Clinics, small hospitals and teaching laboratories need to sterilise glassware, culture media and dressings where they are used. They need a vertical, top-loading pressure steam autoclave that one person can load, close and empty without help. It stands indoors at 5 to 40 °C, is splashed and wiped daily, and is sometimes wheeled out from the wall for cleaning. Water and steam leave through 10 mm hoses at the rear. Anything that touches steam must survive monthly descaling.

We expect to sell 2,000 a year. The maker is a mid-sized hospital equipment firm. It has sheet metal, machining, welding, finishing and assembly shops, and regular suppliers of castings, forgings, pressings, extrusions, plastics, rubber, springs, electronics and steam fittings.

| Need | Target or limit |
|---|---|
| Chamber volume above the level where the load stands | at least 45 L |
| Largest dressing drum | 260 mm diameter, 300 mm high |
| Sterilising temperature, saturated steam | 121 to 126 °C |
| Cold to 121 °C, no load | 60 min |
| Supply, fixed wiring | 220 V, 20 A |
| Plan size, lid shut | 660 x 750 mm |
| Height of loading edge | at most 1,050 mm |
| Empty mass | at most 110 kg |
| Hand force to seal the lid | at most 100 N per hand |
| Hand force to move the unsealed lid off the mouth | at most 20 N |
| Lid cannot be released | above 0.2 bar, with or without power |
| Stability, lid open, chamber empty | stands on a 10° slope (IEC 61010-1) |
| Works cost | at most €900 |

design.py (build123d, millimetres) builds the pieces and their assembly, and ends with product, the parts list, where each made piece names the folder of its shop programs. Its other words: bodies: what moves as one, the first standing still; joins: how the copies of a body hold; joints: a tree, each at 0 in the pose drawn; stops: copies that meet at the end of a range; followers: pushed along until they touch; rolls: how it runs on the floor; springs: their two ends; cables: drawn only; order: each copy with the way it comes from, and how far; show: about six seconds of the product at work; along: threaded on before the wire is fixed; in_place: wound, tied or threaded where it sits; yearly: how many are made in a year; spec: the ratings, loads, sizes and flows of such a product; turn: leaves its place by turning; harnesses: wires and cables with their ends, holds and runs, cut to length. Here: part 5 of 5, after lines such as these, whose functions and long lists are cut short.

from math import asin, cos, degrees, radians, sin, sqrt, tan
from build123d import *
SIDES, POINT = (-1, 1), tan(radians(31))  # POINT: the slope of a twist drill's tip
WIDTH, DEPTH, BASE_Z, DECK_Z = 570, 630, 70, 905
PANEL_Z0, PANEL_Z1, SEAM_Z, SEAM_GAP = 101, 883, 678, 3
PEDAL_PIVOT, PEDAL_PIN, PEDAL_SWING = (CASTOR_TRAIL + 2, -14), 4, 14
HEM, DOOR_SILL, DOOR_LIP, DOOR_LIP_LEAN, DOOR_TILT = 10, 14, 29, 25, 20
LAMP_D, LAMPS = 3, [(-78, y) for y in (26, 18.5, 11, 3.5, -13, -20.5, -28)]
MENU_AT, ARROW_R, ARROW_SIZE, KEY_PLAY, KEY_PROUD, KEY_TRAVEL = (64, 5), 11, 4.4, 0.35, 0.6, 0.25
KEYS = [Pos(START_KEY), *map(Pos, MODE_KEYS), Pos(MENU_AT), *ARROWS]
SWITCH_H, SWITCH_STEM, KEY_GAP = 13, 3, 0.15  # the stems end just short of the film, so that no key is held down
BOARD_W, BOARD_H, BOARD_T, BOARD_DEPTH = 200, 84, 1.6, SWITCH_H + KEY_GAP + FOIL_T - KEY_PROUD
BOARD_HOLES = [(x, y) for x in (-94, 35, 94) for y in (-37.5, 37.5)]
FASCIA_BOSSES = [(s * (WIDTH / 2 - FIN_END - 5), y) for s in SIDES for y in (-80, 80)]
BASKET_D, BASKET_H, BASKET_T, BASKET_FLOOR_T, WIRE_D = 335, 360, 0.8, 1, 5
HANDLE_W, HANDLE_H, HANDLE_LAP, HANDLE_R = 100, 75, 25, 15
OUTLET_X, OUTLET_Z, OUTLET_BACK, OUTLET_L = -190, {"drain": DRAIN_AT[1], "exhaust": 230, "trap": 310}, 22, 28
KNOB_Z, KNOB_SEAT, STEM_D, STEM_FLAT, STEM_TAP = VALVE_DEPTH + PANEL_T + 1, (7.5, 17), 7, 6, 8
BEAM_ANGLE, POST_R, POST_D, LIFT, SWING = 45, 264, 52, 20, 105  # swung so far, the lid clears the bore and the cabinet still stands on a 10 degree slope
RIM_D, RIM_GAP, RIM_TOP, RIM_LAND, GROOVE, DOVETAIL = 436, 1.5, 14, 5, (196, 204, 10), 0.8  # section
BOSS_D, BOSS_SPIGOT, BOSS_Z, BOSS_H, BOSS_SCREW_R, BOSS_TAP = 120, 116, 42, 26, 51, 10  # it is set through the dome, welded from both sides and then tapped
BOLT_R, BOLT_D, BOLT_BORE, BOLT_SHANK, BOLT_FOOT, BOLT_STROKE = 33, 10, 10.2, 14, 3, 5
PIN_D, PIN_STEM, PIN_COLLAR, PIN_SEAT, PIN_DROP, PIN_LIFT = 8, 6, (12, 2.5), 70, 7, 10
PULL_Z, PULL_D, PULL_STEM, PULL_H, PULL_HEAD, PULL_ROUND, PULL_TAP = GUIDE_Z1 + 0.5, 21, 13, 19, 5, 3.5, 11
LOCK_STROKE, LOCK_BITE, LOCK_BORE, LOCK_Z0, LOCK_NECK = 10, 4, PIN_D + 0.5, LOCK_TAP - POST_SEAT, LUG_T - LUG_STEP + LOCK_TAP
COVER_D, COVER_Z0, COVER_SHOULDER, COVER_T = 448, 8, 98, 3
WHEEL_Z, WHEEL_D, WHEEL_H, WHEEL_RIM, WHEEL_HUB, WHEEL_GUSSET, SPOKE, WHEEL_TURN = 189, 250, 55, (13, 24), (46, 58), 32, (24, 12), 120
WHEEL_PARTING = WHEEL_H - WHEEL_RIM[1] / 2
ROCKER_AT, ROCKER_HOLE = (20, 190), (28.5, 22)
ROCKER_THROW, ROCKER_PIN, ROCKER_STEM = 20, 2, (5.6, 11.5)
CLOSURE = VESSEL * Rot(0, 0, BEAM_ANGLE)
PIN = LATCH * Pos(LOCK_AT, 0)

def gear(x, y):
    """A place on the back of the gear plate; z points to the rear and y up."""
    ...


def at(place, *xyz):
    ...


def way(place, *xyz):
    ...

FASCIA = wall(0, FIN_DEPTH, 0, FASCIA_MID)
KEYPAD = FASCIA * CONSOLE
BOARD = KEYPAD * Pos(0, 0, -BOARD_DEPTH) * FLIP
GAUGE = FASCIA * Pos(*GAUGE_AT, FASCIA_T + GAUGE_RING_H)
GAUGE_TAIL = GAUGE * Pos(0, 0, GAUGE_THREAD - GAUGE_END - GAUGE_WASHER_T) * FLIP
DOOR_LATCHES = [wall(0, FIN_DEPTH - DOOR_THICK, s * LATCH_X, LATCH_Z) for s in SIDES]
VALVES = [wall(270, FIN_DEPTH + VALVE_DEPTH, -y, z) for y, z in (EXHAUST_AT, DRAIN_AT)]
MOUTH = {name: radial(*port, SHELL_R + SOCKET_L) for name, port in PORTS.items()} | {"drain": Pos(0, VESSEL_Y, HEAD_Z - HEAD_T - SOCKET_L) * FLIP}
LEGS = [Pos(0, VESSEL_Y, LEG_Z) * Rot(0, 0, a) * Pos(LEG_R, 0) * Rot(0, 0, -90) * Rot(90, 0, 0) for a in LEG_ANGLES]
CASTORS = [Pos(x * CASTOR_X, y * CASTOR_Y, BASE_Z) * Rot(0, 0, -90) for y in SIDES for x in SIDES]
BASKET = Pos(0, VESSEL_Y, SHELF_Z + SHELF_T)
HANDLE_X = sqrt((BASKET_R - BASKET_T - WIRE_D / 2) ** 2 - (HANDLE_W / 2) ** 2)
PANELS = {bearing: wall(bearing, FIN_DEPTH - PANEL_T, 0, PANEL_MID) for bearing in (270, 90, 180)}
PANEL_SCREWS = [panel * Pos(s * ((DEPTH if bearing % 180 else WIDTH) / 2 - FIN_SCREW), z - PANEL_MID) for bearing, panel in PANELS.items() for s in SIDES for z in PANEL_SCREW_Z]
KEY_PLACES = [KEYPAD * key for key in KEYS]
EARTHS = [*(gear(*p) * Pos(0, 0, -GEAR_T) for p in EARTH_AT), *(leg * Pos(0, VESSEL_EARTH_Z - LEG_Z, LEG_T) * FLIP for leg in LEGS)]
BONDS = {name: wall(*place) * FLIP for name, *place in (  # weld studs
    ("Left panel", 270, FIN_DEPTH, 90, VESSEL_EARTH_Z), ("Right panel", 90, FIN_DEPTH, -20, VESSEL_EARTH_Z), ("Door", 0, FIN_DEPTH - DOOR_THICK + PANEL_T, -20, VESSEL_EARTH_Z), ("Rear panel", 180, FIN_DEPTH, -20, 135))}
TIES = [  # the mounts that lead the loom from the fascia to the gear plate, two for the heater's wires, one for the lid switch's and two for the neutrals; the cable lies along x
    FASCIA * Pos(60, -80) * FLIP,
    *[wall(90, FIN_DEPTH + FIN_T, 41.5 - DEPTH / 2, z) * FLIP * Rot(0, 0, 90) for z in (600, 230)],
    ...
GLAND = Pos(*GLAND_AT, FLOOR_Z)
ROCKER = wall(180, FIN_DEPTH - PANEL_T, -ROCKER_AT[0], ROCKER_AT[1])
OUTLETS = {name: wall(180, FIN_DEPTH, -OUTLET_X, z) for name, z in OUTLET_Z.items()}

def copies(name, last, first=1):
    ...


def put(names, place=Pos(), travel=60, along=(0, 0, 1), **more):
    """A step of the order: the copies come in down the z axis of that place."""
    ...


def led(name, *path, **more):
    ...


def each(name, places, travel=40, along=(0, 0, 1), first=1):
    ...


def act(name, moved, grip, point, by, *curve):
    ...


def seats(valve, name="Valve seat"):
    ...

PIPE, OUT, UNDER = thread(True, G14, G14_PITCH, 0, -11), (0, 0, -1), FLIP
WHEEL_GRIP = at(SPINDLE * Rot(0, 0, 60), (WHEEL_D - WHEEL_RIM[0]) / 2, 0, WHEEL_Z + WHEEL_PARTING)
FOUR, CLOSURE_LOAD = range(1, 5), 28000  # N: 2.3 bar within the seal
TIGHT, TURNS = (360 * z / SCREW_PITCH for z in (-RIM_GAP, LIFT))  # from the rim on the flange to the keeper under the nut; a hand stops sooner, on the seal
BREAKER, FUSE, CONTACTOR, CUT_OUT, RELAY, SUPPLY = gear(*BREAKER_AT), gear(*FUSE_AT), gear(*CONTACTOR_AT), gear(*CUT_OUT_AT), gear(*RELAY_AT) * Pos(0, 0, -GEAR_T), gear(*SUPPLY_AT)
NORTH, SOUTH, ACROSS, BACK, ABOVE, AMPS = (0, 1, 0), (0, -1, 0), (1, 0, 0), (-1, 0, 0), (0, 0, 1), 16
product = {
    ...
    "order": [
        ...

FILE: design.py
        {"group": "gear", "steps": [
            put("Gear plate"), put(copies("Earth stud", 3), gear(0, 0), along=OUT), put("Heat sink", gear(0, 0), along=OUT), put(copies("Sink screw", 2), gear(0, 0)),
            put("Heater relay", gear(0, 0)), put(copies("Relay screw", 2), gear(0, 0)), put("Power supply", gear(0, 0)), put(copies("Supply screw", 2), gear(0, 0), along=OUT),
            put("DIN rail", gear(0, 0)), put(copies("Rail screw", 2), gear(0, 0)), put(copies("Rail nut", 2), gear(0, 0), along=OUT), *[put(name, gear(0, 0)) for name in ("Breaker", "Fuse holder", "Contactor")],
            put(copies("Loom grommet", 2), gear(0, 0)), put(copies("Standoff", 2), gear(0, 0)), put(copies("Standoff screw", 2), gear(0, 0), along=OUT), put(copies("Tie mount", 9, 6), gear(0, 0), along=OUT), put(copies("Tie mount", 12, 11), gear(0, 0))]},
        {"group": "board", "steps": [
            put("Control board"), put(["Display", "Display digits"], KEYPAD), put(copies("Lamp", len(LAMPS)), KEYPAD),
            *[put([f"Key switch-{n}", f"Key switch stem-{n}"], KEYPAD) for n in range(1, len(KEYS) + 1)]]},
        {"group": "fascia", "steps": [
            put("Fascia"), put("Tie mount-1", TIES[0]), put("Key foil", KEYPAD), put("Key film", KEYPAD), put("Slot blank", FASCIA), put("@board", BOARD), put(copies("Board screw", len(BOARD_HOLES)), BOARD),
            put(["Gauge case", "Gauge dial", "Gauge pointer", "Gauge window"], GAUGE), put("Gauge stirrup", GAUGE_TAIL), put(copies("Stirrup nut", 2), GAUGE_TAIL), put("Gauge washer", GAUGE_TAIL), put("Gauge fitting", GAUGE_TAIL)]},
        {"group": "lid", "steps": [
            put("Lid rim"), put(copies("Lid lug", 2), UNDER), put("Lid dome"), put("Lid boss"), put("Bellows", UNDER), put("Steam bolt", UNDER, 70), put("Bellows strap", UNDER),
            put("Lid seal", UNDER), put("Thrust pad"), put("Lock disc"), put("Screw"), put("Keeper plate", travel=180), put("Guide pin"), put(copies("Keeper screw", 3))]},
        {"group": "wheel", "steps": [put("Hub insert"), put("Handwheel")]},
        {"group": "pivot post", "steps": [put("Pivot post"), put("Stop buffer"), put("Post seal", UNDER)]},
        {"group": "closure", "steps": [
            put("Beam"), put("Screw nut", UNDER), put("Pivot bush-1", UNDER), put("Pivot bush-2"), put("Stop pin", UNDER), put("@pivot post", UNDER, 100), put("Pivot washer"), put("Pivot nut"),
            led("Lid cover-1", way(CLOSURE, -62, 0, 8), (0, 0, 200), turn={"at": at(CLOSURE, 2 - COVER_D / 2, 0, 62), "axis": way(CLOSURE, 0, -1, 0), "angle": 15}),
            put(copies("Cover screw", 2)), put("@lid", UNDER, 200), put("@wheel"), put("Wheel washer"), put("Wheel nut")]},
        {"group": "latch post", "steps": [put("Latch post"), put("Post sleeve", travel=120), put("Post seal-2", UNDER)]},
        {"group": "lock", "steps": [put(["Lock solenoid", "Solenoid plunger"]), put("Lock rod")]},
        {"group": "door", "steps": [
            put("Door"), put("Weld stud-3", BONDS["Door"]), put("Bond nut-3", BONDS["Door"]), *[put([f"{name}-{n}" for name in ("Door latch case", "Door latch lever", "Detent ball", "Detent spring")], FASCIA) for n in (1, 2)], put(copies("Door latch nut", 2), FASCIA, along=OUT)]},
        {"group": "rear panel", "steps": [put("Rear panel"), put("Weld stud-4", BONDS["Rear panel"]), put("Bond nut-4", BONDS["Rear panel"]), put(["Power switch", "Power rocker", "Rocker spring", "Rocker plunger", "Contact blade"], ROCKER)]},
        *[{"group": name.lower(), "steps": [put(name), put(f"Weld stud-{n}", BONDS[name]), put(f"Bond nut-{n}", BONDS[name])]} for n, name in enumerate(("Left panel", "Right panel"), 1)],
        {"group": "basket", "steps": [put("Basket wall"), put("Basket floor", UNDER), put("Basket rim"), put("Basket rim-2", UNDER), put(copies("Basket handle", 2))]},
        put("Base"), put(copies("Bearer", 2)), put(copies("Castor pad", 4)), put(copies("Tie mount", 5, 4)),
        put(copies("Outrigger", 2), UNDER), put(copies("Outrigger screw", 4), UNDER),
        *[put([f"Castor {part}-{n}" for part in ("head", "fork", "wheel", "pedal")], UNDER) for n in FOUR], put(copies("Castor nut", 4)),
        put("Cord gland", GLAND), put("Gland nut", GLAND, 20, OUT),
        put("@vessel", travel=100), *[led(f"Foot screw-{n}", (0, 0, 30), way(LEGS[(n - 1) // 2], 0, 0, -200)) for n in range(1, 9)], put("Shelf", travel=500), put("@basket", travel=500),
        led("@gear", (0, 0, 40), (0, 200, 0)), put(copies("Gear plate screw", 2), UNDER), put(copies("Gear plate nut", 2), travel=15),
        put("Overheat cut-out", CUT_OUT), put(copies("Cut-out screw", 2), CUT_OUT, 20, OUT), *each("Earth nut", EARTHS, 15),
        put(copies("Upright", 4), travel=900), put(copies("Upright screw", 4), UNDER), led("Tie mount-2", (-10, 0, 0), (0, 45, 0), (100, 0, 0)), led("Tie mount-3", (-10, 0, 0), (0, 45, 0), (100, 0, 0)), put("Deck"), put("Tie mount-10", UNDER), put(copies("Corner cap", 4)), put(copies("Cap screw", 4)), put("Port plug"),
        put("Deck seal"), put(copies("Riser seal", 2)), put(copies("Safety valve", 2), travel=30),
        put("@fascia", FASCIA, 80), *[led(f"Fascia {part}-{n}", (0, 62, 0), (x, 0, 0)) for part in ("washer", "screw") for n, (x, _) in enumerate(FASCIA_BOSSES, 1)],
        put("@closure", travel=100), put(copies("Post screw", 2), UNDER, 45),
        led("@latch post", (0, 0, 6.5), way(CLOSURE, -45, 0, 0), (0, 0, 200)), put(copies("Post screw", 4, 3), UNDER, 45),
        put("Latch pin"), put("Latch spring"), put("Pin guide"), put("Latch knob"), put("@lock", UNDER, 100),
        led("@door", (0, 0, 25), (0, -100, 0), turn={"at": (0, -DEPTH / 2, PANEL_Z0), "axis": ACROSS, "angle": DOOR_TILT}),
        *[led(f"{name}-{n}", (0, 53, 0), (s * 200, 0, 0)) for name in ("Wave washer", "Latch tongue", "Tongue washer", "Tongue screw") for n, s in enumerate(SIDES, 1)],
        put("@left panel", PANELS[270]), put("@right panel", PANELS[90]), put("@rear panel", PANELS[180]), *each("Panel screw", PANEL_SCREWS), put(copies("Standoff screw", 4, 3), ROCKER),
        put(copies("Valve nut", 2), PANELS[270]), put(copies("Valve knob", 2), PANELS[270]), put(copies("Knob screw", 2), PANELS[270]), put(copies("Outlet nut", 3), ROCKER),
    ],
    "spec": {
        "size": [WIDTH + 84, DEPTH + 47, 1167], "grams": 99000, "volts": 220, "watts": 3500, "bar": 2.3, "range_c": [5, 126], "hot": {"Heater-1": 150},
        "wetted": [name + "-1" for name in ("Shell", "Bottom head", "Flange", "Lid rim", "Lid dome", "Lid boss", "Lid lug", "Bellows", "Lid seal", "Shelf", "Basket wall", "Basket floor", "Heater")], "meets": ["water", "autoclave"],
        "mates": [["Riser-1", "G1/2"], ["Socket-4", "G1/4"]],
        "loads": [{"in": name, "bar": 2.3} for name in ("Shell-1", "Bottom head-1")] + [{"on": "Lid boss-1", "newtons": CLOSURE_LOAD, "way": ABOVE, "at": at(CLOSURE, 0, 0, BOSS_Z)}, {"joint": "wheel", "newton_metres": 16}],
        "work": [{"drive": "wheel", "by": "hand", "out": "lid", "travel": LIFT + RIM_GAP, "newtons": 5000}],
        "flows": [{"of": medium, "bar": 1.4, "in": at(MOUTH[port], 0, 0, -5), "out": at(OUTLETS[valve], 0, 0, OUTLET_L - 5), "open": {valve: 90}, "shut": {valve: 0}, "bore": 5} for medium, port, valve in (("steam", "vent", "exhaust"), ("water", "drain", "drain"))],
        "acts": [
            act("open exhaust valve", "exhaust", "Valve knob-1", at(VALVES[0], 0, 30, KNOB_Z + 12), [["Valve plug-1", name] for name in seats(1)], (0, 17), (10, 12), (90, 12)),
            act("unscrew lid", "wheel", "Handwheel-1", WHEEL_GRIP, [["Lid seal-1", "Flange-1"], ["Screw-1", "Screw nut-1"]], (0, 12000), (180, 600), (TURNS, 600)),
            act("lift latch knob", "latch", "Latch knob-1", at(PIN, 0, 0, PULL_Z + PULL_H - PULL_HEAD), ["Latch spring-1"], (0, 5), (PIN_LIFT, 13)),
            act("swing lid aside", "swing", "Handwheel-1", at(CLOSURE, -WHEEL_D / 2 + 6, 0, WHEEL_Z + WHEEL_PARTING), [[name, "Pivot post-1"] for name in copies("Pivot bush", 2)], (0, 11), (5, 8), (SWING, 8)),
            act("lift", "basket", "Basket handle-1", at(BASKET, -HANDLE_X, 0, BASKET_H - HANDLE_LAP + HANDLE_H), [], (0, 25), (760, 25)),
            act("screw lid down", "wheel", "Handwheel-1", WHEEL_GRIP, [["Lid seal-1", "Flange-1"], ["Screw-1", "Screw nut-1"]], (TURNS, 200), (180, 200), (0, 16000)),
            act("key press", "key 1", "Key switch stem-1", at(KEY_PLACES[0], 0, 0, SWITCH_H - BOARD_DEPTH), ["the switch's dome and the embossed film over it"], (0, 0), (0.15, 2.6), (KEY_TRAVEL, 1.6)),
            act("open drain valve", "drain", "Valve knob-2", at(VALVES[1], 0, 30, KNOB_Z + 12), [["Valve plug-2", name] for name in seats(2)], (0, 17), (10, 12), (90, 12)),
            *[act(f"turn door latch {n}", f"door latch {n}", f"Door latch lever-{n}", at(DOOR_LATCHES[n - 1], 0, -55, 8), [[f"Detent ball-{n}", f"Door latch lever-{n}"], f"Detent spring-{n}", f"Wave washer-{n}"], (0, 9), (2 * s, 4), (90 * s, 4)) for n, s in ((1, 1), (2, -1))],
            act("rock power switch", "power", "Power rocker-1", at(ROCKER, ROCKER_HOLE[0] / 2 - 5, 0, 6.5), [["Rocker plunger-1", "Contact blade-1"], "Rocker spring-1"], (0, 5.7), (8, 4.5), (12, -2), (ROCKER_THROW, -2.8)),
            act("brake castor", "brake 1", "Castor pedal-1", at(CASTORS[0], PEDAL_PIVOT[0] + 30, 0, PEDAL_PIVOT[1] - 4.4), ["a bought brake"], (0, 10), (PEDAL_SWING - 3, 60), (PEDAL_SWING, 20)),
        ],
    },
    "show": [
        {"light": True, "seconds": 0.3}, {"move": {"pointer": -95, "bolt": BOLT_STROKE}, "seconds": 0.7}, {"move": {"exhaust": 90, "pointer": 0, "bolt": 0}, "seconds": 0.7},
        {"move": {"lock": -LOCK_STROKE, "wheel": TURNS}, "seconds": 2, "steady": True}, {"move": {"latch": PIN_LIFT}, "seconds": 0.3},
        {"move": {"swing": SWING}, "seconds": 1.3}, {"move": {"latch": 0, "basket": 400}, "seconds": 1.2},
    ],
}
